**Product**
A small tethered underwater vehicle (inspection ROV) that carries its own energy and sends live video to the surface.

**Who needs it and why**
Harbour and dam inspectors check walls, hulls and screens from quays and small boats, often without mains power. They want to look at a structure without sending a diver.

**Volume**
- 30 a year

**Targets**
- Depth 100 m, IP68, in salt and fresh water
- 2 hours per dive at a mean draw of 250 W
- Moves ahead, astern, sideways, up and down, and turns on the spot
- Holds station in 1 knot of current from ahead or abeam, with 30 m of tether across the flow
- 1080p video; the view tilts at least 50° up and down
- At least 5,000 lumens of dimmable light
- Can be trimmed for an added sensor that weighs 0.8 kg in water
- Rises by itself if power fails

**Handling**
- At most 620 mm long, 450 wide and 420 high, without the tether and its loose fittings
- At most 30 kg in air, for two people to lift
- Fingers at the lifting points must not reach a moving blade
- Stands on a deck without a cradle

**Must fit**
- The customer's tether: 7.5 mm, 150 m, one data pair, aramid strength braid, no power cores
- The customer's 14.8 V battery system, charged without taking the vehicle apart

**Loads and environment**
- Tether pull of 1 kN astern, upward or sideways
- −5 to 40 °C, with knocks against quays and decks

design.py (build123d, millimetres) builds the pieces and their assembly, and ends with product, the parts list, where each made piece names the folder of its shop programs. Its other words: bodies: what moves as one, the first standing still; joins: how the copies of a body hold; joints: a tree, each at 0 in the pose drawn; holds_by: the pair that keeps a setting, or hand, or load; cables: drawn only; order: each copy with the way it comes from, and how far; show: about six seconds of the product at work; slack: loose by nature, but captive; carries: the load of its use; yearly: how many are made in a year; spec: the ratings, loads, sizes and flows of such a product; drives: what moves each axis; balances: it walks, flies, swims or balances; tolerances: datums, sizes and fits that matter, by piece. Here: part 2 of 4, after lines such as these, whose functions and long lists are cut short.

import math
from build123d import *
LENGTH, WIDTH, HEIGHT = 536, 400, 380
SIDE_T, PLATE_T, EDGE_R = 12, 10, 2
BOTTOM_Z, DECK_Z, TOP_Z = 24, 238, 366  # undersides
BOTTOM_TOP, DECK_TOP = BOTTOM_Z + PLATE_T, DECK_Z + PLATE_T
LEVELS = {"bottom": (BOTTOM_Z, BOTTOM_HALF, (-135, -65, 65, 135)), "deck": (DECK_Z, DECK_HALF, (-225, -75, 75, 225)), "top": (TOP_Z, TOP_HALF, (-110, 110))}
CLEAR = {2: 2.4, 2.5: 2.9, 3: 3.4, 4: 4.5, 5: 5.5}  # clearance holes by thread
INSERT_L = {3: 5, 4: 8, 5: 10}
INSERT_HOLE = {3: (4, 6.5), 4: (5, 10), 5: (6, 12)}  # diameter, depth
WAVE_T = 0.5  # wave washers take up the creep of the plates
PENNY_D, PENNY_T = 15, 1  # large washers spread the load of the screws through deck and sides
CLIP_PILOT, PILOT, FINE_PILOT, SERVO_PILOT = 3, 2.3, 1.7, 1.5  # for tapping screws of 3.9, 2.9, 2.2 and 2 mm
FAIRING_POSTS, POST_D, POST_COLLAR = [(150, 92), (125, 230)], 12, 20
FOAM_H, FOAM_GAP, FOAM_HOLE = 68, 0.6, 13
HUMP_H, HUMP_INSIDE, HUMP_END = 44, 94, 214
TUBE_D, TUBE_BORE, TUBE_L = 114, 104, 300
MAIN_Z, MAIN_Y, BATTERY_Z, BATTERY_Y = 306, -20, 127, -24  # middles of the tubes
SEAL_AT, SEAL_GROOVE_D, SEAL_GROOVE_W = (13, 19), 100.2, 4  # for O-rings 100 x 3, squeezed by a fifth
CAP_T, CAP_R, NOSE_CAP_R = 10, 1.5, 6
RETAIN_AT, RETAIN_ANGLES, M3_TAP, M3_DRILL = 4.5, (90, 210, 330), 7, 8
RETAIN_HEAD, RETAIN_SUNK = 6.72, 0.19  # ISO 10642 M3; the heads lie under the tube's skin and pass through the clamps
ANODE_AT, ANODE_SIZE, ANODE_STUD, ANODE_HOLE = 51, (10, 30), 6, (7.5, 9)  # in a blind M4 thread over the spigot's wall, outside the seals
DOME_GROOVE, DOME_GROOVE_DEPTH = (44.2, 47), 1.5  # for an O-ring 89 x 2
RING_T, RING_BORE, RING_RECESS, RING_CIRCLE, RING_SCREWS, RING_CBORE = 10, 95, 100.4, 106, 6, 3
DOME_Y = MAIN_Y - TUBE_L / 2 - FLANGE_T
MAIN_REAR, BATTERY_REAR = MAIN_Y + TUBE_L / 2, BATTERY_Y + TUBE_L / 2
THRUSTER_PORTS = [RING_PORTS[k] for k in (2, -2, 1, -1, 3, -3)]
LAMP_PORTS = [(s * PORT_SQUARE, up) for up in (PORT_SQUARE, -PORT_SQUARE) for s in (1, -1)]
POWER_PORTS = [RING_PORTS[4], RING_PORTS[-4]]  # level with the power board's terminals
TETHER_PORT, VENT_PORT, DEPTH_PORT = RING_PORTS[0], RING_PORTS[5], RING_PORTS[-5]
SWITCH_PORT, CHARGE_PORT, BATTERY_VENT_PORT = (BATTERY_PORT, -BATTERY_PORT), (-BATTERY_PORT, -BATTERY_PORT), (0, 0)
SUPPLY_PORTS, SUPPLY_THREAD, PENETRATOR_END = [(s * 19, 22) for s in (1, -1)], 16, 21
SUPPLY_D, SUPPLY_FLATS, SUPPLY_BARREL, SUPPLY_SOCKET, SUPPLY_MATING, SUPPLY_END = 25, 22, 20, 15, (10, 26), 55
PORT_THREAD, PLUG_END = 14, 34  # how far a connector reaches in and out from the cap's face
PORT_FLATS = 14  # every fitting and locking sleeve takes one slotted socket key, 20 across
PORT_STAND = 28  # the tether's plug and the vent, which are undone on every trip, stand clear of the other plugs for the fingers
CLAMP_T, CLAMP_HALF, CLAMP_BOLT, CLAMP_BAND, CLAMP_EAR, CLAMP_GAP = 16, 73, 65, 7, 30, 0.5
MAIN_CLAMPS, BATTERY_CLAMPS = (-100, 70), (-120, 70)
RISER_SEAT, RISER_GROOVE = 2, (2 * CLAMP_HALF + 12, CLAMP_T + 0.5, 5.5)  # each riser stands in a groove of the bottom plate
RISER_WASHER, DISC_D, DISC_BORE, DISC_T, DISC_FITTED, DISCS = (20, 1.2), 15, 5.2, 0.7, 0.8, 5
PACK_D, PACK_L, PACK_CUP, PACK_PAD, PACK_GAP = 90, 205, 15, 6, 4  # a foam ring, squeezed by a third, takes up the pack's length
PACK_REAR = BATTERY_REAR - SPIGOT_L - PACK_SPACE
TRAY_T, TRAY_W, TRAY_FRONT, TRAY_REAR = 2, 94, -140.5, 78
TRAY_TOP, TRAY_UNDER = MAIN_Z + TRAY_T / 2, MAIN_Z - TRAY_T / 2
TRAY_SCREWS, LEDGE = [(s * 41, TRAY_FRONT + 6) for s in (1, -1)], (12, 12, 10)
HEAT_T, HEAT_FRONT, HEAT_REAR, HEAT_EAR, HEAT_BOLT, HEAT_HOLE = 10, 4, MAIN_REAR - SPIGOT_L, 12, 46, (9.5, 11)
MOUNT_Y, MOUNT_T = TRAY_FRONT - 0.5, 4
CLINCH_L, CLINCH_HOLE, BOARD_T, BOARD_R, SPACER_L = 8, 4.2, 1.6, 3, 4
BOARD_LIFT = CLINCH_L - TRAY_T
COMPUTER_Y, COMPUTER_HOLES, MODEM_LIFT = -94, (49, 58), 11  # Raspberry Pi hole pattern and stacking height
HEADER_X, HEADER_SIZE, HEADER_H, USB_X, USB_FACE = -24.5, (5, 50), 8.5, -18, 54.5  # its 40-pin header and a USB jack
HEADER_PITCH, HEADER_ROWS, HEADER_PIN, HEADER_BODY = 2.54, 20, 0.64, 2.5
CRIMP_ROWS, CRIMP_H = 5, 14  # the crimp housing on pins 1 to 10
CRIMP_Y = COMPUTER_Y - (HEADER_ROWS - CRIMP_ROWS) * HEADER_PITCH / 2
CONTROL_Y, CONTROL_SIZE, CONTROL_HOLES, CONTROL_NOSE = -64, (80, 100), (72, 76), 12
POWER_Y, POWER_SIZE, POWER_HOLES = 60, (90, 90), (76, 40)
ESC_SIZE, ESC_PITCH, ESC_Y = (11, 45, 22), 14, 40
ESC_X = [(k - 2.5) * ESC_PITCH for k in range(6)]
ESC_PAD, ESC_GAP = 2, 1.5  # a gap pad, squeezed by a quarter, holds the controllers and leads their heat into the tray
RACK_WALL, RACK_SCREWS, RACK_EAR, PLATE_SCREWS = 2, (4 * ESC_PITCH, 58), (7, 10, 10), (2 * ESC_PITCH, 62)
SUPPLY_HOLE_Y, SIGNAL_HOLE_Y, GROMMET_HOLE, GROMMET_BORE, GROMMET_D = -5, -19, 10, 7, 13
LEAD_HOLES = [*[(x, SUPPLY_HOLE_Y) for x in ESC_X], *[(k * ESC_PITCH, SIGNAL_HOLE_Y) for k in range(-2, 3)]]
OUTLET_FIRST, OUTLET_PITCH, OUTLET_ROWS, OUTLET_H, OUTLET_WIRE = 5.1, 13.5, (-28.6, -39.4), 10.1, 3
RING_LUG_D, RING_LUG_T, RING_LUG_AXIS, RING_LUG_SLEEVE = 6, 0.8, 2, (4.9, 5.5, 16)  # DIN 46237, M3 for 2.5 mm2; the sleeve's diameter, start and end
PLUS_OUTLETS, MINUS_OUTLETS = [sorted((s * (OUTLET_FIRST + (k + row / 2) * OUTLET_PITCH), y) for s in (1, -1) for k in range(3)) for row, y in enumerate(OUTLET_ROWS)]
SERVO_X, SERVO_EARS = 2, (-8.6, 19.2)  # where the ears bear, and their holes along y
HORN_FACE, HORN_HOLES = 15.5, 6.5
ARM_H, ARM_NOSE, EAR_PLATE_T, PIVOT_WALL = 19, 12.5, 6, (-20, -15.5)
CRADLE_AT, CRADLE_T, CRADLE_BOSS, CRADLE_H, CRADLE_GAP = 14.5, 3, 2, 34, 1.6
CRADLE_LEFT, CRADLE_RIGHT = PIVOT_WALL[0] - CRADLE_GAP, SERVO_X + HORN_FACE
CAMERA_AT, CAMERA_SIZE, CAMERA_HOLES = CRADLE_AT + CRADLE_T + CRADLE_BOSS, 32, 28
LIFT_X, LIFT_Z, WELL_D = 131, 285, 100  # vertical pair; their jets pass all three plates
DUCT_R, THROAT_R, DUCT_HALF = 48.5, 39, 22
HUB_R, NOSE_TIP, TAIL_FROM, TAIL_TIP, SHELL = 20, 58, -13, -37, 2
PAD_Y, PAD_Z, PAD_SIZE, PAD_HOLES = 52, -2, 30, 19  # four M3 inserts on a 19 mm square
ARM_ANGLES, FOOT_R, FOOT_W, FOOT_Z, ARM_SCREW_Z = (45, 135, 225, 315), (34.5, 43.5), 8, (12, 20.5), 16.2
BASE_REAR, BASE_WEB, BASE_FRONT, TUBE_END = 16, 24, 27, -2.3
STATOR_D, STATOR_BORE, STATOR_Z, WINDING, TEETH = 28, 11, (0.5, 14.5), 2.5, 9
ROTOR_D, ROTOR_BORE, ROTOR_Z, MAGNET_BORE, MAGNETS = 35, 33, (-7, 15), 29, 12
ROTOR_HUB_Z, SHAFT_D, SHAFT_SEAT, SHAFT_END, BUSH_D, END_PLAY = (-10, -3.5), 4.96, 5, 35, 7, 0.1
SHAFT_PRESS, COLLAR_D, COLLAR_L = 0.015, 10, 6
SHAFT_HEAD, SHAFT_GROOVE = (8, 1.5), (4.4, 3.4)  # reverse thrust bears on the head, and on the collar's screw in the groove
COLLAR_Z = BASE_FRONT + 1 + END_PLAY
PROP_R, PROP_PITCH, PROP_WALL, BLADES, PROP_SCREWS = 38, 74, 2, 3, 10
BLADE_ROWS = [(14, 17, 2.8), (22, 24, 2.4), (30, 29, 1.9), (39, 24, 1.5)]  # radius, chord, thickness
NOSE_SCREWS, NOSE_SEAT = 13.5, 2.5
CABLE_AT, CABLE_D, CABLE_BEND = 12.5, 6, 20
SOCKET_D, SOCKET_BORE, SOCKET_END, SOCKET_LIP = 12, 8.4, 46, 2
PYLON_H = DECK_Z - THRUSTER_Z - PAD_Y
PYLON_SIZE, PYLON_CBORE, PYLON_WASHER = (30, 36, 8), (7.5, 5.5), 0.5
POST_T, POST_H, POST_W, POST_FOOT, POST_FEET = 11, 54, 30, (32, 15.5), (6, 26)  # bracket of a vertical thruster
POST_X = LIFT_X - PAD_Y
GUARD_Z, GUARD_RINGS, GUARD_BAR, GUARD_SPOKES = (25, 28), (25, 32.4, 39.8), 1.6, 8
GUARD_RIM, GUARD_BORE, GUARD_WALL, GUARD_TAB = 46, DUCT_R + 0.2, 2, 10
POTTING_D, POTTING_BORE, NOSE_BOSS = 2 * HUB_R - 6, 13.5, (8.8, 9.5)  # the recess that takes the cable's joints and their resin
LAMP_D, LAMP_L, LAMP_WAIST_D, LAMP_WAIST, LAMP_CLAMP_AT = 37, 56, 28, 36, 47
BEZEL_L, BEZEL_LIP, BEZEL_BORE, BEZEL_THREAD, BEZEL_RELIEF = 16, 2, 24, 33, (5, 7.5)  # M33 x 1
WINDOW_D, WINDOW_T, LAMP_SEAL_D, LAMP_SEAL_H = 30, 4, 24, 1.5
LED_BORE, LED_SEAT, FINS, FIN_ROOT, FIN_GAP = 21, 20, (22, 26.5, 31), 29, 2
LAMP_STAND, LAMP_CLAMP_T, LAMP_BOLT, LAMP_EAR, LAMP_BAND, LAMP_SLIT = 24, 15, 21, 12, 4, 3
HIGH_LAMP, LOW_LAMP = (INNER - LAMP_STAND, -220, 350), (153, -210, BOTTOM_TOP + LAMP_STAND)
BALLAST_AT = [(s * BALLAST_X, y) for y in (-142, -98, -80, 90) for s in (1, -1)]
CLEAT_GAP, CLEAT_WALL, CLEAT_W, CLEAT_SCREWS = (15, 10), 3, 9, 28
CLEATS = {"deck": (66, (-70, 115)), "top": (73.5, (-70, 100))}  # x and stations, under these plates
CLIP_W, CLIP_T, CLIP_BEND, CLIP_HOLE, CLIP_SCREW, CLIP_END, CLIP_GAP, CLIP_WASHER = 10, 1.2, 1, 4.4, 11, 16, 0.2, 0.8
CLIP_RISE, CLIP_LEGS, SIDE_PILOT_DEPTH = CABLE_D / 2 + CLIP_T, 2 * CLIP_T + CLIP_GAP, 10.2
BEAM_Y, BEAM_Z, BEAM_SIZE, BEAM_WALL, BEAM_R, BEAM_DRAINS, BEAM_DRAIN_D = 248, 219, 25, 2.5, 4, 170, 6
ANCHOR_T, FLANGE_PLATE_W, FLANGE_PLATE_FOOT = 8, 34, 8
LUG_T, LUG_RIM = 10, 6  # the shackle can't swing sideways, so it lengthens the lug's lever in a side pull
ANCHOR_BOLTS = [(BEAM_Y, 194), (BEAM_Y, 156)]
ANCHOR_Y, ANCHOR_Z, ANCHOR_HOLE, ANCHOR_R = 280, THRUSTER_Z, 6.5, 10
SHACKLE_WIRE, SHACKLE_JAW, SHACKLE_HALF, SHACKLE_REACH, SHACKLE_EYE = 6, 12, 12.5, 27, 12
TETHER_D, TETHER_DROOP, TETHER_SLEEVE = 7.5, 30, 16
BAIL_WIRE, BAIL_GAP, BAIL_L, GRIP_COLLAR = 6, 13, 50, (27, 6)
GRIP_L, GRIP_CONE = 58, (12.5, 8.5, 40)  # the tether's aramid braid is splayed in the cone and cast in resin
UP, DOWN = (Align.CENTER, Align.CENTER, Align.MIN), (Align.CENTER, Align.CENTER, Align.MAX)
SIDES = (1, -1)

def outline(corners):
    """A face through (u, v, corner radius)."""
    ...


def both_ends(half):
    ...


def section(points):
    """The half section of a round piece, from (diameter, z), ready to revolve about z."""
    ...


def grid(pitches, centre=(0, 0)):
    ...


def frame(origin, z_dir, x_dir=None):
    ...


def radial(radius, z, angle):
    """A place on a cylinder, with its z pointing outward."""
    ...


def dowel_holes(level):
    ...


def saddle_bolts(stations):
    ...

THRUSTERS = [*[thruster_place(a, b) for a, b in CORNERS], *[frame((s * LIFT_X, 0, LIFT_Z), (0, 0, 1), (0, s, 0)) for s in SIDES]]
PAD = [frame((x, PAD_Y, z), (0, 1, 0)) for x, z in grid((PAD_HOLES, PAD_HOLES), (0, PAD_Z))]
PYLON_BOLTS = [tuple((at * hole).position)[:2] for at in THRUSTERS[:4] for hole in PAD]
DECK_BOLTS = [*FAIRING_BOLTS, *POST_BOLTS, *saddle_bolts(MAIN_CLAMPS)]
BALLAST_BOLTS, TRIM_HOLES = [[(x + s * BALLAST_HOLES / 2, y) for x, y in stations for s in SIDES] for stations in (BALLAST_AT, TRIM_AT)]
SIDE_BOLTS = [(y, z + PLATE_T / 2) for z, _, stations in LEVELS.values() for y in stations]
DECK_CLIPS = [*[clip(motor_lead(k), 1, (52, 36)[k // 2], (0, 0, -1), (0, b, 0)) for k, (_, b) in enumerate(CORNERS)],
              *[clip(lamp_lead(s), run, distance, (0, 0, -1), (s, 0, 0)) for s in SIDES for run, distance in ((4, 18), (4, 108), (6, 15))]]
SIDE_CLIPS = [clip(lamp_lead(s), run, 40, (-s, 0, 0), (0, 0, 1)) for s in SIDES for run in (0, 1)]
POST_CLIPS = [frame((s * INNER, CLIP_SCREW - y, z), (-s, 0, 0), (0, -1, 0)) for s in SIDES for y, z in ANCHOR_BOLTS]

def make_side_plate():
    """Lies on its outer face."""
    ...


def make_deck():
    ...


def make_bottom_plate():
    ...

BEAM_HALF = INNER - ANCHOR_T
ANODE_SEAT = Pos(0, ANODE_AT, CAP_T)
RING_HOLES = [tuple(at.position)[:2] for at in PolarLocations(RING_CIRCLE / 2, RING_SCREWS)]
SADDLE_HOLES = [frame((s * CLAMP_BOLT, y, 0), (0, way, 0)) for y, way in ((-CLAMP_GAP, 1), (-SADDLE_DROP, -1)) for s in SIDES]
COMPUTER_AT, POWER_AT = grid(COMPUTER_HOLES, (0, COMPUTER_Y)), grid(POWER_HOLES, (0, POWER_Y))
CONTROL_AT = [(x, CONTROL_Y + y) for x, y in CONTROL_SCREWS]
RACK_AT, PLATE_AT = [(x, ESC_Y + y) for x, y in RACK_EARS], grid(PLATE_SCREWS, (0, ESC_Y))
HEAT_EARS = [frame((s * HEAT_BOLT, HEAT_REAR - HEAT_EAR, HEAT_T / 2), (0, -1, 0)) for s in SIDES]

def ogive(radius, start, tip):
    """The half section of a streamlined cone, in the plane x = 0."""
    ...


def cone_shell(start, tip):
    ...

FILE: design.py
def make_motor_base():
    with BuildPart() as arm:
        for x, z, chord, thick in ((HUB_R - 2, (BASE_REAR + BASE_FRONT) / 2, BASE_FRONT - BASE_REAR - 0.5, 4.4), (FOOT_R[0] + 1, ARM_SCREW_Z, 7.5, 3.4)):
            with BuildSketch(Plane.YZ.offset(x)):
                with Locations((0, z)):
                    SlotOverall(chord, thick, rotation=90)
        loft()
        with BuildSketch(Plane.YZ.offset(FOOT_R[0])):
            with Locations((0, sum(FOOT_Z) / 2)):
                RectangleRounded(FOOT_W, FOOT_Z[1] - FOOT_Z[0], 2)
        extrude(amount=FOOT_R[1] - FOOT_R[0])
        with Locations(radial(FOOT_R[1], ARM_SCREW_Z, 0)):
            Hole(PILOT / 2, 8)
    tube, shoulder = STATOR_BORE - 0.3, STATOR_Z[1]
    with BuildPart() as base:
        revolve(section([(BUSH_D + 0.8, BASE_FRONT), (2 * HUB_R, BASE_FRONT), (2 * HUB_R, BASE_REAR), (POTTING_D, BASE_REAR), (POTTING_D, BASE_WEB), (POTTING_BORE, BASE_WEB),
                         (POTTING_BORE, shoulder), (tube, shoulder), (tube, TUBE_END + 0.4), (tube - 0.8, TUBE_END), (BUSH_D, TUBE_END), (BUSH_D, BASE_FRONT - 0.4)]), Axis.Z)
        with BuildSketch(Plane.XY.offset(shoulder)):  # crush ribs centre the stator, and leave room for its epoxy
            with PolarLocations(STATOR_BORE / 2 - 0.98, 3):
                Circle(1)
        extrude(amount=STATOR_Z[0] + 2 - shoulder)
        with PolarLocations(0, 4, ARM_ANGLES[0]):
            add(arm.part)
        with Locations(*[(s * NOSE_SCREWS, 0, BASE_FRONT) for s in SIDES]):
            Cylinder(NOSE_BOSS[0] / 2, NOSE_BOSS[1], align=DOWN)
            Hole(PILOT / 2, NOSE_BOSS[1] - 1)
        with Locations((0, CABLE_AT, BASE_WEB)):
            Cylinder(SOCKET_D / 2, SOCKET_END - BASE_WEB, align=UP)
        fillet(base.edges().group_by(Axis.Z)[-1], SOCKET_LIP)
        with Locations((0, CABLE_AT, BASE_WEB)):  # the lip centres the cable, and a pull draws the resin against it
            Cylinder(SOCKET_BORE / 2, SOCKET_END - SOCKET_LIP - BASE_WEB, align=UP, mode=Mode.SUBTRACT)
            Cylinder(CABLE_D / 2 + 0.1, SOCKET_END, align=UP, mode=Mode.SUBTRACT)
    return base.part


def make_stator_potting():
    """Fills the base's recess round the coil ends and the three joints, and its socket round the cable's abraded jacket. It is poured nose down, under vacuum."""
    with BuildPart() as resin:
        revolve(section([(POTTING_BORE, BASE_REAR), (POTTING_D, BASE_REAR), (POTTING_D, BASE_WEB), (POTTING_BORE, BASE_WEB)]), Axis.Z)
        with Locations(*[(s * NOSE_SCREWS, 0, BASE_FRONT) for s in SIDES]):
            Cylinder(NOSE_BOSS[0] / 2, NOSE_BOSS[1], align=DOWN, mode=Mode.SUBTRACT)
        add(make_stator(), mode=Mode.SUBTRACT)
        with BuildSketch(Plane.XY.offset(BASE_WEB)):
            with Locations((0, CABLE_AT)):
                Circle(SOCKET_BORE / 2)
                Circle(CABLE_D / 2, mode=Mode.SUBTRACT)
        extrude(amount=SOCKET_END - SOCKET_LIP - BASE_WEB)
    return resin.part


def make_propeller_guard():
    """Its skirt goes over the nozzle's lip, and its tabs under the four arm screws."""
    (low, high), outside = GUARD_Z, GUARD_BORE + GUARD_WALL
    with BuildPart() as guard:
        with BuildSketch(Plane.XZ):
            add(outline([(GUARD_BORE, ARM_SCREW_Z - GUARD_TAB / 2, 0), (outside, ARM_SCREW_Z - GUARD_TAB / 2, 0), (outside, high, 4), (GUARD_RIM, high, 0),
                         (GUARD_RIM, DUCT_HALF + 0.2, 0), (GUARD_BORE, DUCT_HALF + 0.2, 1)]))
            with Locations(*[(r + GUARD_BAR / 2, (low + high) / 2) for r in GUARD_RINGS]):
                SlotOverall(high - low, GUARD_BAR, rotation=90)
        revolve(axis=Axis.Z)
        with BuildSketch(Plane.XY.offset(low + 0.4)):
            with PolarLocations(GUARD_RINGS[0] + GUARD_BAR / 2, GUARD_SPOKES, 180 / GUARD_SPOKES):
                Rectangle(GUARD_RIM - GUARD_RINGS[0], GUARD_WALL, align=(Align.MIN, Align.CENTER))
        extrude(amount=high - low - 0.8)
        with BuildSketch(Plane.XY.offset(DUCT_HALF - 3)):  # the skirt is cut away between the tabs
            Rectangle(3 * outside, 3 * outside)
            with PolarLocations(outside, 4, ARM_ANGLES[0]):
                Rectangle(GUARD_TAB, GUARD_TAB, mode=Mode.SUBTRACT)
        extrude(amount=-GUARD_TAB, mode=Mode.SUBTRACT)
        with Locations(*[radial(outside, ARM_SCREW_Z, a) for a in ARM_ANGLES]):
            Hole(CLEAR[3] / 2, 2 * GUARD_WALL)
    return guard.part


def make_nose_cone():
    with BuildPart() as pillars:
        with Locations(*[(s * NOSE_SCREWS, 0, BASE_FRONT) for s in SIDES]):
            Cylinder(5.4, NOSE_TIP, align=UP, rotation=(0, 0, 90))
        revolve(ogive(HUB_R - 1, BASE_FRONT, NOSE_TIP - 1), Axis.Z, mode=Mode.INTERSECT)
    with BuildPart() as cone:
        revolve(cone_shell(BASE_FRONT, NOSE_TIP), Axis.Z)
        add(pillars.part)
        with Locations(*[(s * NOSE_SCREWS, 0, NOSE_TIP) for s in SIDES]):
            CounterBoreHole(CLEAR[3] / 2, 3.1, NOSE_TIP - BASE_FRONT - NOSE_SEAT)
        with BuildSketch(Plane.XY.offset(BASE_FRONT)):  # passes over the cable's socket
            SlotCenterPoint((0, HUB_R), (0, CABLE_AT), SOCKET_D + 0.6)
        extrude(amount=NOSE_TIP - BASE_FRONT, mode=Mode.SUBTRACT)
    return cone.part


def make_propeller():
    """Right-handed, with a constant pitch."""
    with BuildPart() as blade:
        for radius, chord, thick in BLADE_ROWS:
            with BuildSketch(Plane.YZ.offset(radius)):
                SlotOverall(chord, thick, rotation=math.degrees(math.atan(PROP_PITCH / (2 * math.pi * radius))))
        loft()
        Cylinder(PROP_R, 2 * DUCT_HALF, mode=Mode.INTERSECT)
    seat = ROTOR_HUB_Z[0]
    with BuildPart() as propeller:
        with Locations((0, 0, seat - PROP_WALL)):
            Cylinder(HUB_R, ROTOR_Z[1] - seat + PROP_WALL, align=UP)
        with PolarLocations(0, BLADES):
            add(blade.part)
        revolve(section([(0, seat), (ROTOR_D + 0.5, seat), (ROTOR_D + 0.5, ROTOR_Z[1] - 0.6), (ROTOR_D + 1.6, ROTOR_Z[1]), (0, ROTOR_Z[1])]), Axis.Z, mode=Mode.SUBTRACT)
        with GridLocations(2 * PROP_SCREWS, 0, 2, 1):
            Hole(CLEAR[3] / 2)
        with GridLocations(0, 2 * PROP_SCREWS, 1, 2):
            Hole(2.5)  # flushes the motor
        Hole(SHAFT_HEAD[0] / 2 + 0.5)
    return propeller.part


def make_propeller_mirrored():
    with BuildPart() as propeller:
        add(make_propeller())
        mirror(about=Plane.XZ, mode=Mode.REPLACE)
    return propeller.part


def rotor_hub_profile():
    spigot, (rear, front) = ROTOR_BORE - 0.06, ROTOR_HUB_Z
    return [(spigot - 0.8, front), (spigot, front - 0.4), (spigot, ROTOR_Z[0]), (ROTOR_D, ROTOR_Z[0]), (ROTOR_D, rear)]


def make_rotor_hub():
    with BuildPart() as hub:
        revolve(section([(SHAFT_SEAT, ROTOR_HUB_Z[1]), *rotor_hub_profile(), (SHAFT_SEAT + 0.8, ROTOR_HUB_Z[0]), (SHAFT_SEAT, ROTOR_HUB_Z[0] + 0.4)]), Axis.Z)
        with GridLocations(2 * PROP_SCREWS, 0, 2, 1):
            Hole(3 / 2)
        with GridLocations(0, 2 * PROP_SCREWS, 1, 2):
            Hole(2.5)
    return hub.part


def make_rotor_shaft():
    seat, (rear, front), (head, height) = SHAFT_SEAT + SHAFT_PRESS, ROTOR_HUB_Z, SHAFT_HEAD
    with BuildPart() as shaft:
        revolve(section([(0, SHAFT_END), (SHAFT_D - 0.8, SHAFT_END), (SHAFT_D, SHAFT_END - 0.4), (SHAFT_D, front), (seat, front), (seat, rear),
                         (head, rear), (head, rear - height), (0, rear - height)]), Axis.Z)
        with BuildSketch(Plane.XY.offset(COLLAR_Z + COLLAR_L / 2)):
            Circle(SHAFT_D)
            Circle(SHAFT_GROOVE[0] / 2, mode=Mode.SUBTRACT)
        extrude(amount=SHAFT_GROOVE[1] / 2, both=True, mode=Mode.SUBTRACT)
    return shaft.part


def make_thruster_pylon():
    with BuildPart() as pylon:
        with BuildSketch():
            RectangleRounded(*PYLON_SIZE)
            with GridLocations(PAD_HOLES, PAD_HOLES, 2, 2):
                Circle(CLEAR[3] / 2, mode=Mode.SUBTRACT)
        extrude(amount=PYLON_H)
    return pylon.part


POST_PAD = [frame((POST_T, y, z), (1, 0, 0)) for y, z in grid((PAD_HOLES, PAD_HOLES), (LIFT_Z + PAD_Z - DECK_TOP, 0))]
POST_HOLES = [frame((x, 0, 0), (0, -1, 0)) for x in POST_FEET]


def post_sketch():
    length, height = POST_FOOT
    return outline([(0, 0, 0), (length, 0, 0), (length, height, 3), (POST_T, height, 6.5), (POST_T, POST_H, 3), (0, POST_H, 0)])


def make_thruster_post():
    """The pad lies on x = 0, the deck at y = 0. The foot and its two screws lie along the thrust's lever."""
    with BuildPart() as post:
        extrude(post_sketch(), POST_W / 2, both=True)
        with Locations(*POST_PAD):
            Hole(CLEAR[3] / 2, POST_T)
        with Locations(*POST_HOLES):
            Hole(INSERT_HOLE[5][0] / 2, INSERT_HOLE[5][1])
    return post.part


# ---- Lamps

WINDOW_SEAT = BEZEL_LIP + WINDOW_T
LAMP_SHOULDER, LAMP_RELIEF = BEZEL_L + 0.5, (BEZEL_THREAD - 1.6, 2)


def lamp_nose_profile():
    foot = -WINDOW_SEAT - LAMP_SEAL_H
    return [(LAMP_SEAL_D, -WINDOW_SEAT), (LAMP_SEAL_D, foot), (BEZEL_THREAD - 1.4, foot), (BEZEL_THREAD, foot - 0.7), (BEZEL_THREAD, -LAMP_SHOULDER), (LAMP_D, -LAMP_SHOULDER)]


def lamp_tail_profile():
    return [(LAMP_WAIST_D - 2, -LAMP_L), (LAMP_WAIST_D, 1 - LAMP_L), (LAMP_WAIST_D, -LAMP_WAIST - 3), (LAMP_D - 3, -LAMP_WAIST - 3), (LAMP_D, -LAMP_WAIST)]


def make_lamp_body():
    tapped = PORT_THREAD + 3 - LAMP_L
    with BuildPart() as body:
        revolve(section([(LED_BORE, -WINDOW_SEAT), *lamp_nose_profile(), *reversed(lamp_tail_profile()),
                         (10, -LAMP_L), (10, tapped), (8.5, tapped), (8.5, -LED_SEAT), (LED_BORE, -LED_SEAT)]), Axis.Z)
        for root, width, at in [(*LAMP_RELIEF, LAMP_SHOULDER), *[(FIN_ROOT, FIN_GAP, z + FIN_GAP) for z in FINS]]:
            with BuildSketch(Plane.XY.offset(-at)):
                Circle(LAMP_D)
                Circle(root / 2, mode=Mode.SUBTRACT)
            extrude(amount=width, mode=Mode.SUBTRACT)
    return body.part


def make_lamp_bezel():
    seat, relief = WINDOW_D + 0.4, BEZEL_THREAD + 0.2
    with BuildPart() as bezel:
        revolve(section([(BEZEL_BORE, 0), (LAMP_D - 2, 0), (LAMP_D, -1), (LAMP_D, -BEZEL_L), (BEZEL_THREAD, -BEZEL_L), (BEZEL_THREAD, -BEZEL_RELIEF[1]), (relief, -BEZEL_RELIEF[1]),
                         (relief, -BEZEL_RELIEF[0]), (seat, -BEZEL_RELIEF[0]), (seat, -BEZEL_LIP), (BEZEL_BORE, -BEZEL_LIP)]), Axis.Z)
    return bezel.part


def make_lamp_window():
    with BuildPart() as window:
        Cylinder(WINDOW_D / 2, WINDOW_T, align=UP)
    return window.part


LAMP_CLAMP_HALF = LAMP_BOLT + 5


def lamp_clamp_sketch():
    with BuildSketch() as sketch:
        add(outline(both_ends([(LAMP_CLAMP_HALF, -LAMP_STAND, 0), (LAMP_CLAMP_HALF, LAMP_EAR, 1)])))
        Circle(LAMP_WAIST_D / 2 + LAMP_BAND)
        fillet(sketch.vertices().filter_by_position(Axis.Y, LAMP_EAR - 0.1, LAMP_EAR + 0.1).sort_by(Axis.X)[1:3], 4.5)
        Circle(LAMP_WAIST_D / 2, mode=Mode.SUBTRACT)
    return sketch.sketch


def make_lamp_clamp():
    with BuildPart() as clamp:
        extrude(lamp_clamp_sketch(), LAMP_CLAMP_T / 2, both=True)
        Box(LAMP_D, LAMP_SLIT, LAMP_CLAMP_T, align=(Align.MIN, Align.CENTER, Align.CENTER), mode=Mode.SUBTRACT)
        with Locations(*[frame((s * LAMP_BOLT, LAMP_EAR, 0), (0, 1, 0)) for s in SIDES]):
            Hole(CLEAR[4] / 2)
    return clamp.part


# ---- Bought units, by their outsides and with their own seals undrawn

def make_stator():
    low, high = STATOR_Z
    with BuildPart() as stator:
        with BuildSketch(Plane.XY.offset(low)):
            Circle(STATOR_D / 2)
            Circle(STATOR_D / 2 - 1, mode=Mode.SUBTRACT)
            with PolarLocations(STATOR_D / 2, TEETH, 90 + 180 / TEETH):
                Rectangle(4, 1.8, mode=Mode.SUBTRACT)
            Circle(STATOR_BORE / 2 + 2.2)
            Circle(STATOR_BORE / 2, mode=Mode.SUBTRACT)
        extrude(amount=high - low)
        with BuildSketch(Plane.XY.offset(low - WINDING)):  # the coils on its teeth
            with PolarLocations(10.25, TEETH, 90):
                Rectangle(6.1, 4.6)
        extrude(amount=high - low + 2 * WINDING)
    return stator.part


def make_magnet_ring():
    with BuildPart() as ring:
        with BuildSketch(Plane.XY.offset(ROTOR_Z[0])):
            Circle(ROTOR_D / 2)
            Circle(ROTOR_BORE / 2, mode=Mode.SUBTRACT)
        extrude(amount=ROTOR_Z[1] - ROTOR_Z[0])
        with BuildSketch(Plane.XY.offset(STATOR_Z[0])):
            Circle(ROTOR_BORE / 2)
            Circle(MAGNET_BORE / 2, mode=Mode.SUBTRACT)
            with PolarLocations(ROTOR_BORE / 2, MAGNETS):
                Rectangle(6, 1.4, mode=Mode.SUBTRACT)
        extrude(amount=STATOR_Z[1] - STATOR_Z[0])
    return ring.part


def flanged_bush(bore, outside, length, flange, t):
    with BuildPart() as bush:
        revolve(section([(bore, t), (flange, t), (flange, 0), (outside, 0), (outside, t - length + 0.5), (outside - 0.6, t - length), (bore, t - length)]), Axis.Z)
    return bush.part


def make_thruster_bush():
    return flanged_bush(5, BUSH_D, 5, 11, 1)


def make_pivot_bush():
    return flanged_bush(3.04, 4.5, 5, 7.5, 0.75)


def make_shaft_collar():
    with BuildPart() as collar:
        Cylinder(COLLAR_D / 2, COLLAR_L, align=UP)
        Hole(5 / 2)
        with Locations(radial(COLLAR_D / 2, COLLAR_L / 2, 0)):
            Hole(3 / 2, COLLAR_D / 2)
    return collar.part


def make_servo_case():
    """The ears bear on z = 0; the lead leaves at +x."""
    middle = -sum(SERVO_EARS) / 2
    with BuildPart() as case:
        with Locations((middle, 0, -15.9)):
            Box(22.8, 12.2, 22.7, align=UP)
        with BuildSketch():
            with Locations((middle, 0)):
                RectangleRounded(32.3, 12.2, 1)
            with Locations(*[(-y, 0) for y in SERVO_EARS]):
                Circle(2 / 2, mode=Mode.SUBTRACT)
        extrude(amount=2.5)
        Cylinder(5.8, 10.8, align=UP)
        with Locations((-6.6, 0)):
            Cylinder(2.8, 10.8, align=UP)
        with Locations((0, 0, 10.8)):
            Hole(2.45, 2)
    return case.part


def make_servo_output():
    with BuildPart() as output:
        revolve(section([(0, 8.8), (4.8, 8.8), (4.8, 11.3), (7.2, 11.3), (7.2, HORN_FACE), (0, HORN_FACE)]), Axis.Z)
        with BuildSketch(Plane.XY.offset(HORN_FACE)):
            SlotCenterToCenter(2 * HORN_HOLES, 5.5, rotation=90)
            with GridLocations(0, 2 * HORN_HOLES, 1, 2):
                Circle(FINE_PILOT / 2, mode=Mode.SUBTRACT)
        extrude(amount=-3.5)
    return output.part


def make_camera():
    with BuildPart() as camera:
        with BuildSketch():
            RectangleRounded(CAMERA_SIZE + 1, CAMERA_SIZE + 1, 2)
            with GridLocations(CAMERA_HOLES, CAMERA_HOLES, 2, 2):
                Circle(CLEAR[2] / 2, mode=Mode.SUBTRACT)
        extrude(amount=BOARD_T)
        Box(16, 16, 6, align=UP)
        revolve(section([(0, 0), (12, 0), (12, 12), (15, 12), (15, 18), (12, 18), (9, 16.5), (0, 17.5)]), Axis.Z)
        with Locations((-6, 11)):
            Box(8, 4, CRADLE_BOSS - 0.3, align=DOWN)  # socket
    return camera.part


def make_computer():
    """The origin is the middle of its holes."""
    with BuildPart() as computer:
        with BuildSketch():
            with Locations((0, 10)):
                RectangleRounded(56, 85, 3)
            with GridLocations(*COMPUTER_HOLES, 2, 2):
                Circle(2.75 / 2, mode=Mode.SUBTRACT)
        extrude(amount=BOARD_T)
        for x, y, width, length, height in [(18, 44, 16, 21, 13.5), *[(x, USB_FACE - 8.5, 13.5, 17, 15) for x in (0, USB_X)], (0, 0, 15, 15, 6), (HEADER_X, 0, *HEADER_SIZE, HEADER_H), (-6, -23, 12, 6, 5.5)]:
            with Locations((x, y, BOARD_T)):
                Box(width, length, height, align=UP)
    return computer.part


def make_tether_modem():
    with BuildPart() as modem:
        with BuildSketch():
            RectangleRounded(56, 65, 3)
            with GridLocations(*COMPUTER_HOLES, 2, 2):
                Circle(2.75 / 2, mode=Mode.SUBTRACT)
        extrude(amount=BOARD_T)
        for x, y, width, length, height in [(-2, 28, 10, 8, 9), (13, 22, 16, 21, 13.5), (0, -8, 30, 36, 6)]:
            with Locations((x, y, BOARD_T)):
                Box(width, length, height, align=UP)
        with Locations((HEADER_X, 0)):
            Box(*HEADER_SIZE, MODEM_LIFT - HEADER_H, align=DOWN)  # stacking socket
            Box(*HEADER_SIZE, BOARD_T + HEADER_BODY, align=UP)
            with GridLocations(HEADER_PITCH, HEADER_PITCH, 2, HEADER_ROWS):  # its long pins pass the header through, and take the control board's lead
                Box(HEADER_PIN, HEADER_PIN, BOARD_T + HEADER_H, align=UP)
    return modem.part


def make_header_plug():
    with BuildPart() as housing:
        Box(2 * HEADER_PITCH, CRIMP_ROWS * HEADER_PITCH, CRIMP_H, align=UP)
        with GridLocations(HEADER_PITCH, HEADER_PITCH, 2, CRIMP_ROWS):
            Box(HEADER_PIN, HEADER_PIN, CRIMP_H / 2, align=UP, mode=Mode.SUBTRACT)
    return housing.part


def make_ring_lug():
    """With the head of its screw. It lies on its terminal at the origin, and its wire leaves toward -y."""
    d, start, end = RING_LUG_SLEEVE
    with BuildPart() as lug:
        with BuildSketch():
            Circle(RING_LUG_D / 2)
            Rectangle(OUTLET_WIRE, start + 1, align=(Align.CENTER, Align.MAX))
        extrude(amount=RING_LUG_T)
        revolve(section([(0, RING_LUG_T), (5.7, RING_LUG_T), (5.7, RING_LUG_T + 0.4), (3, RING_LUG_T + 1.65), (0, RING_LUG_T + 1.65)]), Axis.Z)
        with Locations(frame((0, -end, RING_LUG_AXIS), (0, -1, 0))):
            Cylinder(d / 2, end - start, align=DOWN)
            Hole(OUTLET_WIRE / 2, end - start - 1)
    return lug.part


def make_motor_controller():
    with BuildPart() as controller:
        Box(*ESC_SIZE, align=DOWN)
        fillet(controller.edges().filter_by(Axis.Y), 2)
    return controller.part


def make_thermal_pad():
    with BuildPart() as pad:
        Box(5 * ESC_PITCH + ESC_SIZE[0] - 1, ESC_SIZE[1] - 1, ESC_PAD, align=DOWN)
    return pad.part


def make_battery_pack():
    with BuildPart() as pack:
        Cylinder(PACK_D / 2, PACK_L)
        fillet(pack.edges().filter_by(GeomType.CIRCLE), 3)
    return pack.part


def make_led_module():
    depth = LED_SEAT - WINDOW_SEAT - 0.5
    with BuildPart() as module:
        revolve(section([(0, 0), (LED_BORE - 0.4, 0), (LED_BORE - 0.4, 2), (10, 2), (LED_BORE - 1, depth), (0, depth)]), Axis.Z)
    return module.part


def port_fitting(head):
    """An M10 stud with a sealing collar and a hexagon; head is what stands on it, as (diameter, z)."""
    with BuildPart() as fitting:
        revolve(section([(0, -PORT_THREAD), (10, -PORT_THREAD), (10, 0), (17, 0), (17, 2), (12, 2), (12, 7), *head]), Axis.Z)
        with BuildSketch(Plane.XY.offset(2)):
            RegularPolygon(PORT_FLATS / 2, 6, major_radius=False)
        extrude(amount=5)
    return fitting.part


def make_bulkhead(stand=0):
    return port_fitting([(12, 15 + stand), (8, 15 + stand), (8, 8 + stand), (0, 8 + stand)])


def make_plug(end=PLUG_END):
    with BuildPart() as plug:
        revolve(section([(0, 8.5), (7.8, 8.5), (7.8, 15), (12, 15), (12, 8), (13.6, 8), (13.6, 21), (12, 22), (9, end), (0, end)]), Axis.Z)
        with BuildSketch(Plane.XY.offset(8)):  # locking sleeve
            RegularPolygon(PORT_FLATS / 2, 6, major_radius=False)
            Circle(12 / 2, mode=Mode.SUBTRACT)
        extrude(amount=13)
    return plug.part


def make_power_penetrator():
    """Its nut squeezes a rubber seal round the cable's jacket."""
    with BuildPart() as gland:
        add(port_fitting([(12, PENETRATOR_END - 1), (10, PENETRATOR_END), (0, PENETRATOR_END)]))
        with BuildSketch(Plane.XY.offset(9)):
            RegularPolygon(PORT_FLATS / 2, 6, major_radius=False)
        extrude(amount=10)
        Hole(CABLE_D / 2)
    return gland.part


def make_power_bulkhead():
    floor, mouth = SUPPLY_MATING
    with BuildPart() as fitting:
        revolve(section([(0, -PORT_THREAD), (SUPPLY_THREAD, -PORT_THREAD), (SUPPLY_THREAD, 0), (SUPPLY_D + 1, 0), (SUPPLY_D + 1, 3), (SUPPLY_BARREL, 3),
                         (SUPPLY_BARREL, mouth), (SUPPLY_SOCKET, mouth), (SUPPLY_SOCKET, floor), (0, floor)]), Axis.Z)
        with BuildSketch(Plane.XY.offset(3)):
            RegularPolygon(SUPPLY_FLATS / 2, 6, major_radius=False)
        extrude(amount=floor - 3)
    return fitting.part


def make_power_plug():
    (floor, mouth), nose = SUPPLY_MATING, SUPPLY_SOCKET - 0.2
    with BuildPart() as plug:
        revolve(section([(0, floor + 0.5), (nose, floor + 0.5), (nose, mouth), (SUPPLY_BARREL, mouth), (SUPPLY_BARREL, floor + 3), (SUPPLY_D, floor + 3), (SUPPLY_D, mouth + 7),
                         (SUPPLY_BARREL - 2, mouth + 9), (SUPPLY_BARREL - 3, SUPPLY_END - 10), (CABLE_D + 4, SUPPLY_END), (0, SUPPLY_END)]), Axis.Z)
        with PolarLocations(SUPPLY_D / 2 + 1, 12):  # flutes for the fingers
            Hole(1.8)
    return plug.part


def make_depth_sensor():
    return port_fitting([(12, 10), (4, 10), (4, 8), (0, 8)])


def make_vent_plug(stand=0):
    return port_fitting([(10, 7), (10, 8 + stand), (13.5, 8 + stand), (13.5, 19 + stand), (12, 20 + stand), (0, 20 + stand)])


def make_power_switch():
    return port_fitting([(10, 7), (10, 11), (19, 11), (19, 21), (17, 22), (0, 22)])


def make_anode():
    d, length = ANODE_SIZE
    with BuildPart() as anode:
        revolve(section([(0, -ANODE_STUD), (4, -ANODE_STUD), (4, 0), (d, 0), (d, length - 1), (d - 2, length), (0, length)]), Axis.Z)
    return anode.part


def u_bar(wire, gap, length):
    """Round bar bent to a U in the plane y = 0. The inside of its crown is the origin, and its legs end at z = length."""
    radius = (gap + wire) / 2
    with BuildPart() as bar:
        with BuildLine(Plane.XZ) as path:
            Line((radius, length), (radius, gap / 2))
            CenterArc((0, gap / 2), radius, 0, -180)
            Line((-radius, gap / 2), (-radius, length))
        with BuildSketch(Plane.XY.offset(length)):
            with Locations((radius, 0)):
                Circle(wire / 2)
        sweep(path=path.line)
    return bar.part


def make_shackle():
    """Its pin lies along x through the origin, and its bow toward +z."""
    with BuildPart() as shackle:
        with Locations(Location((0, 0, SHACKLE_REACH), (180, 0, 0))):
            add(u_bar(SHACKLE_WIRE, SHACKLE_JAW + 0.5, SHACKLE_REACH))
        for s, hole in ((1, SHACKLE_WIRE + 0.3), (-1, SHACKLE_WIRE)):
            with Locations(frame((s * SHACKLE_JAW / 2, 0, 0), (s, 0, 0))):
                Cylinder(SHACKLE_EYE / 2, SHACKLE_HALF - SHACKLE_JAW / 2, align=UP)
                Cylinder(hole / 2, SHACKLE_HALF, align=UP, mode=Mode.SUBTRACT)
    return shackle.part


def make_shackle_pin():
    with BuildPart() as pin:
        revolve(section([(0, -2 * SHACKLE_HALF), (SHACKLE_WIRE - 1, -2 * SHACKLE_HALF), (SHACKLE_WIRE, 0.5 - 2 * SHACKLE_HALF), (SHACKLE_WIRE, 0), (9, 0), (9, 2), (0, 2)]), Axis.Z)
        with BuildSketch(Plane.XZ):  # the tab, with a hole for the seizing wire
            add(outline(both_ends([(4, 2, 0), (4, 11, 3)])))
            with Locations((0, 7)):
                Circle(1.25, mode=Mode.SUBTRACT)
        extrude(amount=1.5, both=True)
    return pin.part


def make_tether_grip():
    """The socket's mouth is the origin. The tether leaves it there, and goes out sideways between the legs of the bail."""
    bore, (wide, narrow, neck), (collar, collar_l) = TETHER_D + 0.1, GRIP_CONE, GRIP_COLLAR
    with BuildPart() as grip:
        revolve(section([(wide, 0), (collar, 0), (collar, collar_l), (18, collar_l + 4), (16, neck), (10.5, GRIP_L), (bore, GRIP_L), (bore, neck), (narrow, neck)]), Axis.Z)
        with Locations(Location((0, 0, -BAIL_L), (0, 0, 90))):
            add(u_bar(BAIL_WIRE, BAIL_GAP, BAIL_L))
    return grip.part


def make_grip_potting():
    """The tether's pull wedges it into the grip."""
    bore, (wide, narrow, neck) = TETHER_D + 0.1, GRIP_CONE
    with BuildPart() as resin:
        revolve(section([(bore, 0), (wide, 0), (narrow, neck), (bore, neck)]), Axis.Z)
    return resin.part


def make_cable_clip():
    """The cable runs along y over the origin, and the screw stands toward +x."""
    loop, bend, upper = (CABLE_D + CLIP_T) / 2, CLIP_BEND + CLIP_T / 2, CLIP_LEGS - CLIP_T / 2
    fall = math.asin((CLIP_RISE - upper - bend) / (loop + bend))
    knee, angle = (loop + bend) * math.cos(fall), math.degrees(fall)
    with BuildPart() as band:
        with BuildLine(Plane.XZ) as path:
            Line((CLIP_END, CLIP_T / 2), (0, CLIP_T / 2))
            CenterArc((0, CLIP_RISE), loop, -90, -270 - angle)
            CenterArc((knee, upper + bend), bend, 180 - angle, 90 + angle)
            Line((knee, upper), (CLIP_END, upper))
        with BuildSketch(Plane((CLIP_END, 0, CLIP_T / 2), x_dir=(0, 1, 0), z_dir=(-1, 0, 0))):
            Rectangle(CLIP_W, CLIP_T)
        sweep(path=path.line)
        with Locations((CLIP_SCREW, 0)):
            Hole(CLIP_HOLE / 2)
        fillet(band.edges().filter_by(Axis.Z).group_by(Axis.X)[-1], 0.4 * CLIP_W)
    return band.part


def make_leak_probe():
    with BuildPart() as probe:
        Box(12, 7, 3, align=UP)
    return probe.part


def make_grommet():
    with BuildPart() as grommet:
        half = [(GROMMET_BORE, 1.8), (GROMMET_D - 1, 1.8), (GROMMET_D, 0), (GROMMET_HOLE, 0)]
        revolve(section([*half, *[(d, -TRAY_T - z) for d, z in reversed(half)]]), Axis.Z)
    return grommet.part


def make_desiccant():
    with BuildPart() as sachet:
        Box(40, 10, 5, align=UP)
        fillet(sachet.edges().filter_by(Axis.X), 1.5)
    return sachet.part


# ---- Standard parts

def o_ring(bore, cord):
    with BuildPart() as ring:
        Torus((bore + cord) / 2, cord / 2)
    return ring.part

def screw(d, length, head, height, crown, socket, tip=0):
    """The head bears on z = 0; crown is how much of its height is rounded off."""
    point = [(tip or d - 0.24 * d, -length), (d, (0.8 if tip else 0.12) * d - length)]
    with BuildPart() as piece:
        with BuildSketch(Plane.XZ):
            with BuildLine():
                side = Polyline((0, height), (0, -length), *[(w / 2, z) for w, z in point], (d / 2, 0), (head / 2, 0), (head / 2, height - crown))
                top = SagittaArc(side @ 1, (head / 2 - crown * 1.15, height), -0.18 * crown)
                Line(top @ 1, (0, height))
            make_face()
        revolve(axis=Axis.Z)
        with BuildSketch(Plane.XY.offset(height)):
            RegularPolygon(socket / 2, 6, major_radius=False)
        extrude(amount=-0.55 * height, mode=Mode.SUBTRACT)
    return piece.part


def button_screw(d, length):
    return screw(d, length, 1.9 * d, 0.55 * d, 0.44 * d, 0.6 * d)


def cap_screw(d, length):
    return screw(d, length, 1.5 * d + 1, d, 0.1 * d, d - 1)


def countersunk_screw(d, length, head):
    with BuildPart() as piece:
        revolve(section([(0, 0), (head, 0), (d, (d - head) / 2), (d, 0.1 * d - length), (0.8 * d, -length), (0, -length)]), Axis.Z)
        with BuildSketch():
            RegularPolygon(d / 3, 6, major_radius=False)
        extrude(amount=-0.4 * d, mode=Mode.SUBTRACT)
    return piece.part


def tapping_screw(d, length):
    return screw(d, length, 1.9 * d, 0.83 * d, 0.35 * d, 0.7 * d, tip=0.2 * d)


def make_set_screw():
    with BuildPart() as piece:
        revolve(section([(0, 0), (3, 0), (3, -2.64), (2.3, -3), (0, -3)]), Axis.Z)
        with BuildSketch():
            RegularPolygon(0.75, 6, major_radius=False)
        extrude(amount=-1.5, mode=Mode.SUBTRACT)
    return piece.part


def sleeve(bore, outside, length, align):
    with BuildPart() as piece:
        Cylinder(outside / 2, length, align=align)
        Hole(bore / 2)
    return piece.part


def make_riser_spring():
    """The discs lie in series, as fitted; the first stands on its outer edge."""
    cone = DISC_FITTED - DISC_T
    with BuildPart() as stack:
        for k in range(DISCS):
            outer, inner = (cone, 0) if k % 2 else (0, cone)
            under = [(d, k * DISC_FITTED + z) for d, z in ((DISC_D, outer), (DISC_D - 1, outer), (DISC_BORE + 1, inner), (DISC_BORE, inner))]
            revolve(section([*under, *[(d, z + DISC_T) for d, z in reversed(under)]]), Axis.Z)
    return stack.part


def insert(d):
    return sleeve(d, INSERT_HOLE[d][0], INSERT_L[d], DOWN)


def nut(d, flats, height, collar=0):
    with BuildPart() as piece:
        with BuildSketch():
            RegularPolygon(flats / 2, 6, major_radius=False)
        extrude(amount=height)
        if collar:
            Cylinder(0.46 * flats, height + collar, align=UP)
        Hole(d / 2)
    return piece.part


def pillar(d, flats, length):
    with BuildPart() as piece:
        with BuildSketch():
            RegularPolygon(flats / 2, 6, major_radius=False)
        extrude(amount=length)
        Cylinder(d / 2, 6, align=DOWN)
        with Locations((0, 0, length)):
            Hole(d / 2, 6)
    return piece.part


def make_cross_dowel():
    with BuildPart() as barrel:
        Cylinder(5, PLATE_T, align=DOWN)
        chamfer(barrel.edges().filter_by(GeomType.CIRCLE), 0.5)
        with Locations(Location((0, 0, -PLATE_T / 2), (0, 90, 0))):
            Hole(5 / 2)
        Box(12, 1.5, 3, mode=Mode.SUBTRACT)
    return barrel.part


def make_pivot_pin():
    with BuildPart() as pin:
        Cylinder(3 / 2, 8, align=UP)
        chamfer(pin.edges().filter_by(GeomType.CIRCLE), 0.3)
    return pin.part


# ---- Where the copies stand

FLIP = Rot(180, 0, 0)


def each(parents, *places):
    return [parent * place for parent in parents for place in places]


def above(points, z):
    return [Pos(x, y, z) for x, y in points]


def below(points, z):
    return [Pos(x, y, z) * FLIP for x, y in points]


def forward(y, z, x=0):
    return frame((x, y, z), (0, -1, 0), (1, 0, 0))


def aft(y, z, x=0):
    return frame((x, y, z), (0, 1, 0), (-1, 0, 0))


def main_ports(*ports):
    return [aft(MAIN_REAR + CAP_T, MAIN_Z + up, x) for x, up in ports]


def battery_ports(*ports):
    return [aft(BATTERY_REAR + CAP_T, BATTERY_Z + up, x) for x, up in ports]


SIDE_PLATES = [frame((s * WIDTH / 2, 0, 0), (-s, 0, 0), (0, -s, 0)) for s in SIDES]
ROLLED = Rot(0, 0, 180)  # the battery housing lies with one screw down: a straight driver reaches the rear three through the frame's windows
CAPS = [aft(MAIN_REAR, MAIN_Z), forward(MAIN_REAR - TUBE_L, MAIN_Z), aft(BATTERY_REAR, BATTERY_Z) * ROLLED, forward(BATTERY_REAR - TUBE_L, BATTERY_Z) * ROLLED]
CLAMPS = [forward(y, MAIN_Z) for y in MAIN_CLAMPS] + [forward(y, BATTERY_Z) for y in BATTERY_CLAMPS]
LAMPS = [*[frame((s * HIGH_LAMP[0], *HIGH_LAMP[1:]), (0, -1, 0), (0, 0, s)) for s in SIDES], *[forward(*LOW_LAMP[1:], s * LOW_LAMP[0]) for s in SIDES]]
POSTS = [frame((s * POST_X, 0, DECK_TOP), (0, s, 0), (-s, 0, 0)) for s in SIDES]
DOME, EYE = forward(DOME_Y, MAIN_Z), Pos(0, DOME_Y, MAIN_Z)
SERVO = EYE * frame((SERVO_X, 0, 0), (1, 0, 0), (0, -1, 0))
CAMERA = forward(DOME_Y - CAMERA_AT, MAIN_Z)
BOARD_Z, MODEM_Z = TRAY_TOP + BOARD_LIFT, TRAY_TOP + BOARD_LIFT + BOARD_T + MODEM_LIFT
HEAT_PLATE, HEAT_TOP = Pos(0, 0, TRAY_TOP), TRAY_TOP + HEAT_T
POWER_BOARD, CONTROL_BOARD = Pos(0, POWER_Y, HEAT_TOP + SPACER_L), frame((0, CONTROL_Y, TRAY_UNDER - BOARD_LIFT), (0, 0, -1), (-1, 0, 0))
CLEAT_PLACES = [Pos(s * x, y, LEVELS[level][0]) * FLIP for level, (x, stations) in CLEATS.items() for s in SIDES for y in stations]
CLIPS = [*DECK_CLIPS, *SIDE_CLIPS, *POST_CLIPS]
ANCHOR_SEATS = [frame((s * WIDTH / 2, y, z), (s, 0, 0)) for s in SIDES for y, z in ANCHOR_BOLTS]
SHACKLE = Pos(0, ANCHOR_Y, ANCHOR_Z) * Rot(-90 - TETHER_DROOP, 0, 0)
GRIP = SHACKLE * Pos(0, 0, SHACKLE_REACH + BAIL_L)
FLOAT_SEAT, TURNED = Pos(0, 0, DECK_TOP), Rot(0, 0, 180)
FAIRINGS = {"Rear fairing": (1, 1), "Fairing": (-1, -1), "Rear fairing mirrored": (-1, 1), "Fairing mirrored": (1, -1)}  # and their corners
HEADER_PLUG = Pos(HEADER_X, CRIMP_Y, MODEM_Z + BOARD_T + HEADER_BODY)
PROBE_Z = MAIN_Z - 46
RIGHT_HANDED, LEFT_HANDED = (0, 1, 4), (2, 3, 5)  # front pair against rear pair: the reaction torques cancel in surge, sway and heave
LAMP_CONNECTORS = [*main_ports(*LAMP_PORTS), *each(LAMPS, Pos(0, 0, -LAMP_L) * FLIP)]

AT = {
    "Side plate": SIDE_PLATES,
    "Deck": [Pos(0, 0, DECK_Z)],
    "Bottom plate": [Pos(0, 0, BOTTOM_Z)],
    "Top plate": [Pos(0, 0, TOP_Z)],
    # The deck's dowels have their slots down, where the floats don't cover them
    "Cross dowel": [*above(dowel_holes("bottom"), BOTTOM_TOP), *below(dowel_holes("deck"), DECK_Z), *above(dowel_holes("top"), TOP_Z + PLATE_T)],
    "Frame washer": each(SIDE_PLATES, *below(SIDE_BOLTS, 0)),
    "Frame screw": each(SIDE_PLATES, *below(SIDE_BOLTS, -WAVE_T)),
    "Ballast bar": below(BALLAST_AT, BOTTOM_Z),
    "Ballast washer": above(BALLAST_BOLTS, BOTTOM_TOP),
    "Ballast screw": above(BALLAST_BOLTS, BOTTOM_TOP + WAVE_T),
    "Foot washer": below(DECK_BOLTS, DECK_Z),
    "Foot screw": below(DECK_BOLTS, DECK_Z - PENNY_T),
    "Cable cleat": CLEAT_PLACES,
    "Cleat screw": each(CLEAT_PLACES, *[Pos(s * CLEAT_SCREWS / 2, 0, CLEAT_WALL) for s in SIDES]),
    "Cable clip": CLIPS,
    "Clip washer": each(CLIPS, Pos(CLIP_SCREW, 0, CLIP_LEGS)) + each(POST_CLIPS, Pos(CLIP_SCREW, 0, -SIDE_T) * FLIP),
    "Clip screw": each(DECK_CLIPS + SIDE_CLIPS, Pos(CLIP_SCREW, 0, CLIP_LEGS + CLIP_WASHER)),
    "Clip bolt": each(POST_CLIPS, Pos(CLIP_SCREW, 0, -SIDE_T - CLIP_WASHER) * FLIP),
    "Clip nut": each(POST_CLIPS, Pos(CLIP_SCREW, 0, CLIP_LEGS + CLIP_WASHER)),
    "Tether beam": [Pos(0, BEAM_Y, BEAM_Z)],
    "Beam flange": [frame((s * BEAM_HALF, BEAM_Y, BEAM_Z), (s, 0, 0), (0, s, 0)) for s in SIDES],
    "Tether lug": [frame((-LUG_T / 2, BEAM_Y, BEAM_Z), (1, 0, 0), (0, 1, 0))],
    "Anchor screw": each(ANCHOR_SEATS, Pos(0, 0, PENNY_T)),
    "Anchor washer": ANCHOR_SEATS,
    "Anchor nut": each(ANCHOR_SEATS, Pos(0, 0, -SIDE_T - ANCHOR_T) * FLIP),
    "Shackle": [SHACKLE],
    "Shackle pin": [SHACKLE * frame((SHACKLE_HALF, 0, 0), (1, 0, 0))],
    "Tether grip": [GRIP],
    "Grip potting": [GRIP],
    "Fairing": [FLOAT_SEAT * TURNED],
    "Fairing mirrored": [FLOAT_SEAT * TURNED],
    "Rear fairing": [FLOAT_SEAT],
    "Rear fairing mirrored": [FLOAT_SEAT],
    "Upper float core": each([FLOAT_SEAT], Pos(0, 0, FOAM_H), Pos(0, 0, FOAM_H + HUMP_H) * Rot(0, 180, 0)),
    "Float core": each([FLOAT_SEAT], Pos(), TURNED, Pos(0, 0, FOAM_H) * Rot(0, 180, 0), Pos(0, 0, FOAM_H) * FLIP),
    "Fairing insert": below([(a * x, b * y) for a, b in FAIRINGS.values() for x, y in FAIRING_POSTS], DECK_TOP),
    "Housing tube": [forward(MAIN_Y, MAIN_Z)],
    "Battery tube": [forward(BATTERY_Y, BATTERY_Z) * ROLLED],
    "Connector cap": CAPS[:1],
    "Dome flange": CAPS[1:2],
    "Battery rear cap": CAPS[2:3],
    "Battery nose cap": CAPS[3:],
    "Cap O-ring": each(CAPS, *[Pos(0, 0, -z) for z in SEAL_AT]),
    "Cap screw": each(CAPS, *[radial(TUBE_D / 2 - RETAIN_SUNK, -RETAIN_AT, a) for a in RETAIN_ANGLES]),
    "Dome": [DOME],
    "Dome ring": [DOME],
    "Dome O-ring": [DOME * Pos(0, 0, -DOME_GROOVE_DEPTH / 2)],
    "Dome screw": each([DOME], *above(RING_HOLES, RING_T - RING_CBORE)),
    "Saddle": CLAMPS,
    "Saddle riser": [forward(y, BOTTOM_TOP - RISER_SEAT) for y in BATTERY_CLAMPS],
    "Riser washer": below(saddle_bolts(BATTERY_CLAMPS), BOTTOM_Z),
    "Riser spring": below(saddle_bolts(BATTERY_CLAMPS), BOTTOM_Z - RISER_WASHER[1]),
    "Riser screw": below(saddle_bolts(BATTERY_CLAMPS), BOTTOM_Z - RISER_WASHER[1] - DISCS * DISC_FITTED),
    "Clamp cap": CLAMPS,
    "Clamp liner": each(CLAMPS, Rot(0, 0, 180), Rot(0, 0, 0)),
    "Saddle insert": each(CLAMPS, *SADDLE_HOLES),
    "Clamp screw": above(saddle_bolts(MAIN_CLAMPS), MAIN_Z + CLAMP_EAR) + above(saddle_bolts(BATTERY_CLAMPS), BATTERY_Z + CLAMP_EAR),
    "Battery pack": [forward(PACK_REAR - PACK_L / 2, BATTERY_Z)],
    "Battery pad": [forward(PACK_REAR - PACK_L, BATTERY_Z)],
    "Battery cup": [aft(PACK_REAR, BATTERY_Z), forward(PACK_REAR - PACK_L - PACK_GAP, BATTERY_Z)],
    "Bulkhead connector": main_ports(*THRUSTER_PORTS),
    "Cable plug": main_ports(*THRUSTER_PORTS),
    "Lamp bulkhead": LAMP_CONNECTORS,
    "Lamp plug": LAMP_CONNECTORS,
    "Tether bulkhead": main_ports(TETHER_PORT),
    "Tether plug": each(main_ports(TETHER_PORT), Pos(0, 0, PORT_STAND)),
    "Charging bulkhead": battery_ports(CHARGE_PORT),
    "Charging cap": battery_ports(CHARGE_PORT),
    "Power penetrator": main_ports(*POWER_PORTS),
    "Power bulkhead": battery_ports(*SUPPLY_PORTS),
    "Power plug": battery_ports(*SUPPLY_PORTS),
    "Depth sensor": main_ports(DEPTH_PORT),
    "Vent plug": main_ports(VENT_PORT),
    "Relief valve": battery_ports(BATTERY_VENT_PORT),
    "Power switch": battery_ports(SWITCH_PORT),
    "Anode": each(CAPS[::2], ANODE_SEAT),
    "Tray": [Pos(0, 0, TRAY_UNDER)],
    "Grommet": above(LEAD_HOLES, TRAY_TOP),
    "Heat plate": [HEAT_PLATE],
    "Heat plate screw": each([HEAT_PLATE], *HEAT_EARS),
    "Plate screw": below(PLATE_AT, TRAY_UNDER),
    "Rack screw": below(RACK_AT, TRAY_UNDER - RACK_EAR[2]),
    "Tray screw": above(TRAY_SCREWS, TRAY_TOP),
    "Board standoff": below(CONTROL_AT, TRAY_TOP),
    "Board screw": below(CONTROL_AT, TRAY_UNDER - BOARD_LIFT - BOARD_T),
    "Board spacer": above(POWER_AT, HEAT_TOP),
    "Spacer screw": above(POWER_AT, HEAT_TOP + SPACER_L + BOARD_T),
    "Power board": [POWER_BOARD],
    "Ring lug": each([POWER_BOARD], *above(PLUS_OUTLETS + MINUS_OUTLETS, BOARD_T + OUTLET_H)),
    "Control board": [CONTROL_BOARD],
    "Thermal pad": [Pos(0, ESC_Y, TRAY_UNDER)],
    "Motor controller": above([(x, ESC_Y) for x in ESC_X], TRAY_UNDER - ESC_GAP),
    "Controller rack": [Pos(0, ESC_Y, TRAY_UNDER)],
    "Computer standoff": above(COMPUTER_AT, TRAY_UNDER),
    "Computer": [Pos(0, COMPUTER_Y, BOARD_Z)],
    "Modem pillar": above(COMPUTER_AT, BOARD_Z + BOARD_T),
    "Tether modem": [Pos(0, COMPUTER_Y, MODEM_Z)],
    "Modem screw": above(COMPUTER_AT, MODEM_Z + BOARD_T),
    "Header plug": [HEADER_PLUG],
    "Leak probe": [forward(HEAT_REAR, PROBE_Z), aft(MOUNT_Y, PROBE_Z)],
    "Desiccant": below([(0, TRAY_REAR + 10)], TRAY_TOP),
    "Camera mount": [EYE],
    "Camera cradle": [EYE],
    "Tilt servo case": [SERVO],
    "Tilt servo output": [SERVO],
    "Servo screw": each([SERVO], *[Pos(-y, 0, 2.5) for y in SERVO_EARS]),
    "Horn screw": each([SERVO], *[Pos(0, s * HORN_HOLES, HORN_FACE + CRADLE_T) for s in SIDES]),
    "Pivot bush": [EYE * frame((PIVOT_WALL[0], 0, 0), (-1, 0, 0))],
    "Pivot pin": [EYE * frame((CRADLE_LEFT - CRADLE_T, 0, 0), (1, 0, 0))],
    "Camera": [CAMERA],
    "Camera screw": each([CAMERA], *above(grid((CAMERA_HOLES, CAMERA_HOLES)), BOARD_T)),
    "Nozzle": THRUSTERS,
    "Motor base": THRUSTERS,
    "Nose cone": THRUSTERS,
    "Motor stator": THRUSTERS,
    "Stator potting": THRUSTERS,
    "Motor rotor": THRUSTERS,
    "Rotor hub": THRUSTERS,
    "Rotor shaft": THRUSTERS,
    "Propeller": [THRUSTERS[k] for k in RIGHT_HANDED],
    "Propeller mirrored": [THRUSTERS[k] for k in LEFT_HANDED],
    "Propeller screw": each(THRUSTERS, *below([(s * PROP_SCREWS, 0) for s in SIDES], ROTOR_HUB_Z[0] - PROP_WALL)),
    "Thruster bush": each(THRUSTERS, Pos(0, 0, BASE_FRONT), Pos(0, 0, TUBE_END) * FLIP),
    "Shaft collar": each(THRUSTERS, Pos(0, 0, COLLAR_Z) * Rot(0, 0, -90)),
    "Set screw": each(THRUSTERS, radial(SHAFT_GROOVE[0] / 2 + 3, COLLAR_Z + COLLAR_L / 2, -90)),
    "Nose screw": each(THRUSTERS, *[Pos(s * NOSE_SCREWS, 0, BASE_FRONT + NOSE_SEAT) for s in SIDES]),
    "Propeller guard": THRUSTERS,
    "Guard screw": each(THRUSTERS, *[radial(GUARD_BORE + GUARD_WALL, ARM_SCREW_Z, a) for a in ARM_ANGLES]),
    "Pad insert": each(THRUSTERS, *PAD),
    "Thruster pylon": each(THRUSTERS[:4], frame((0, PAD_Y, PAD_Z), (0, 1, 0), (1, 0, 0))),
    "Pylon washer": above(PYLON_BOLTS, DECK_TOP - PYLON_CBORE[1]),
    "Pylon screw": above(PYLON_BOLTS, DECK_TOP - PYLON_CBORE[1] + PYLON_WASHER),
    "Thruster post": POSTS,
    "Post screw": each(POSTS, *POST_PAD),
    "Post insert": each(POSTS, *POST_HOLES),
    "Lamp body": LAMPS,
    "Lamp bezel": LAMPS,
    "Lamp window": each(LAMPS, Pos(0, 0, -WINDOW_SEAT)),
    "Lamp O-ring": each(LAMPS, Pos(0, 0, -WINDOW_SEAT - LAMP_SEAL_H / 2)),
    "LED module": each(LAMPS, Pos(0, 0, -LED_SEAT)),
    "Lamp clamp": each(LAMPS, Pos(0, 0, -LAMP_CLAMP_AT)),
    "Lamp screw": each(LAMPS, *[frame((s * LAMP_BOLT, LAMP_EAR, -LAMP_CLAMP_AT), (0, 1, 0)) for s in SIDES]),
    "Lamp insert": each(LAMPS, *[frame((s * LAMP_BOLT, -LAMP_STAND, -LAMP_CLAMP_AT), (0, 1, 0)) for s in SIDES]),
}


def copies(name, shape):
    return [at * shape for at in AT[name]]


if __name__ == "__main__":
    assembly = Compound(children=[
        *copies("Side plate", make_side_plate()),  # Side plate
        *copies("Deck", make_deck()),  # Deck
        *copies("Bottom plate", make_bottom_plate()),  # Bottom plate
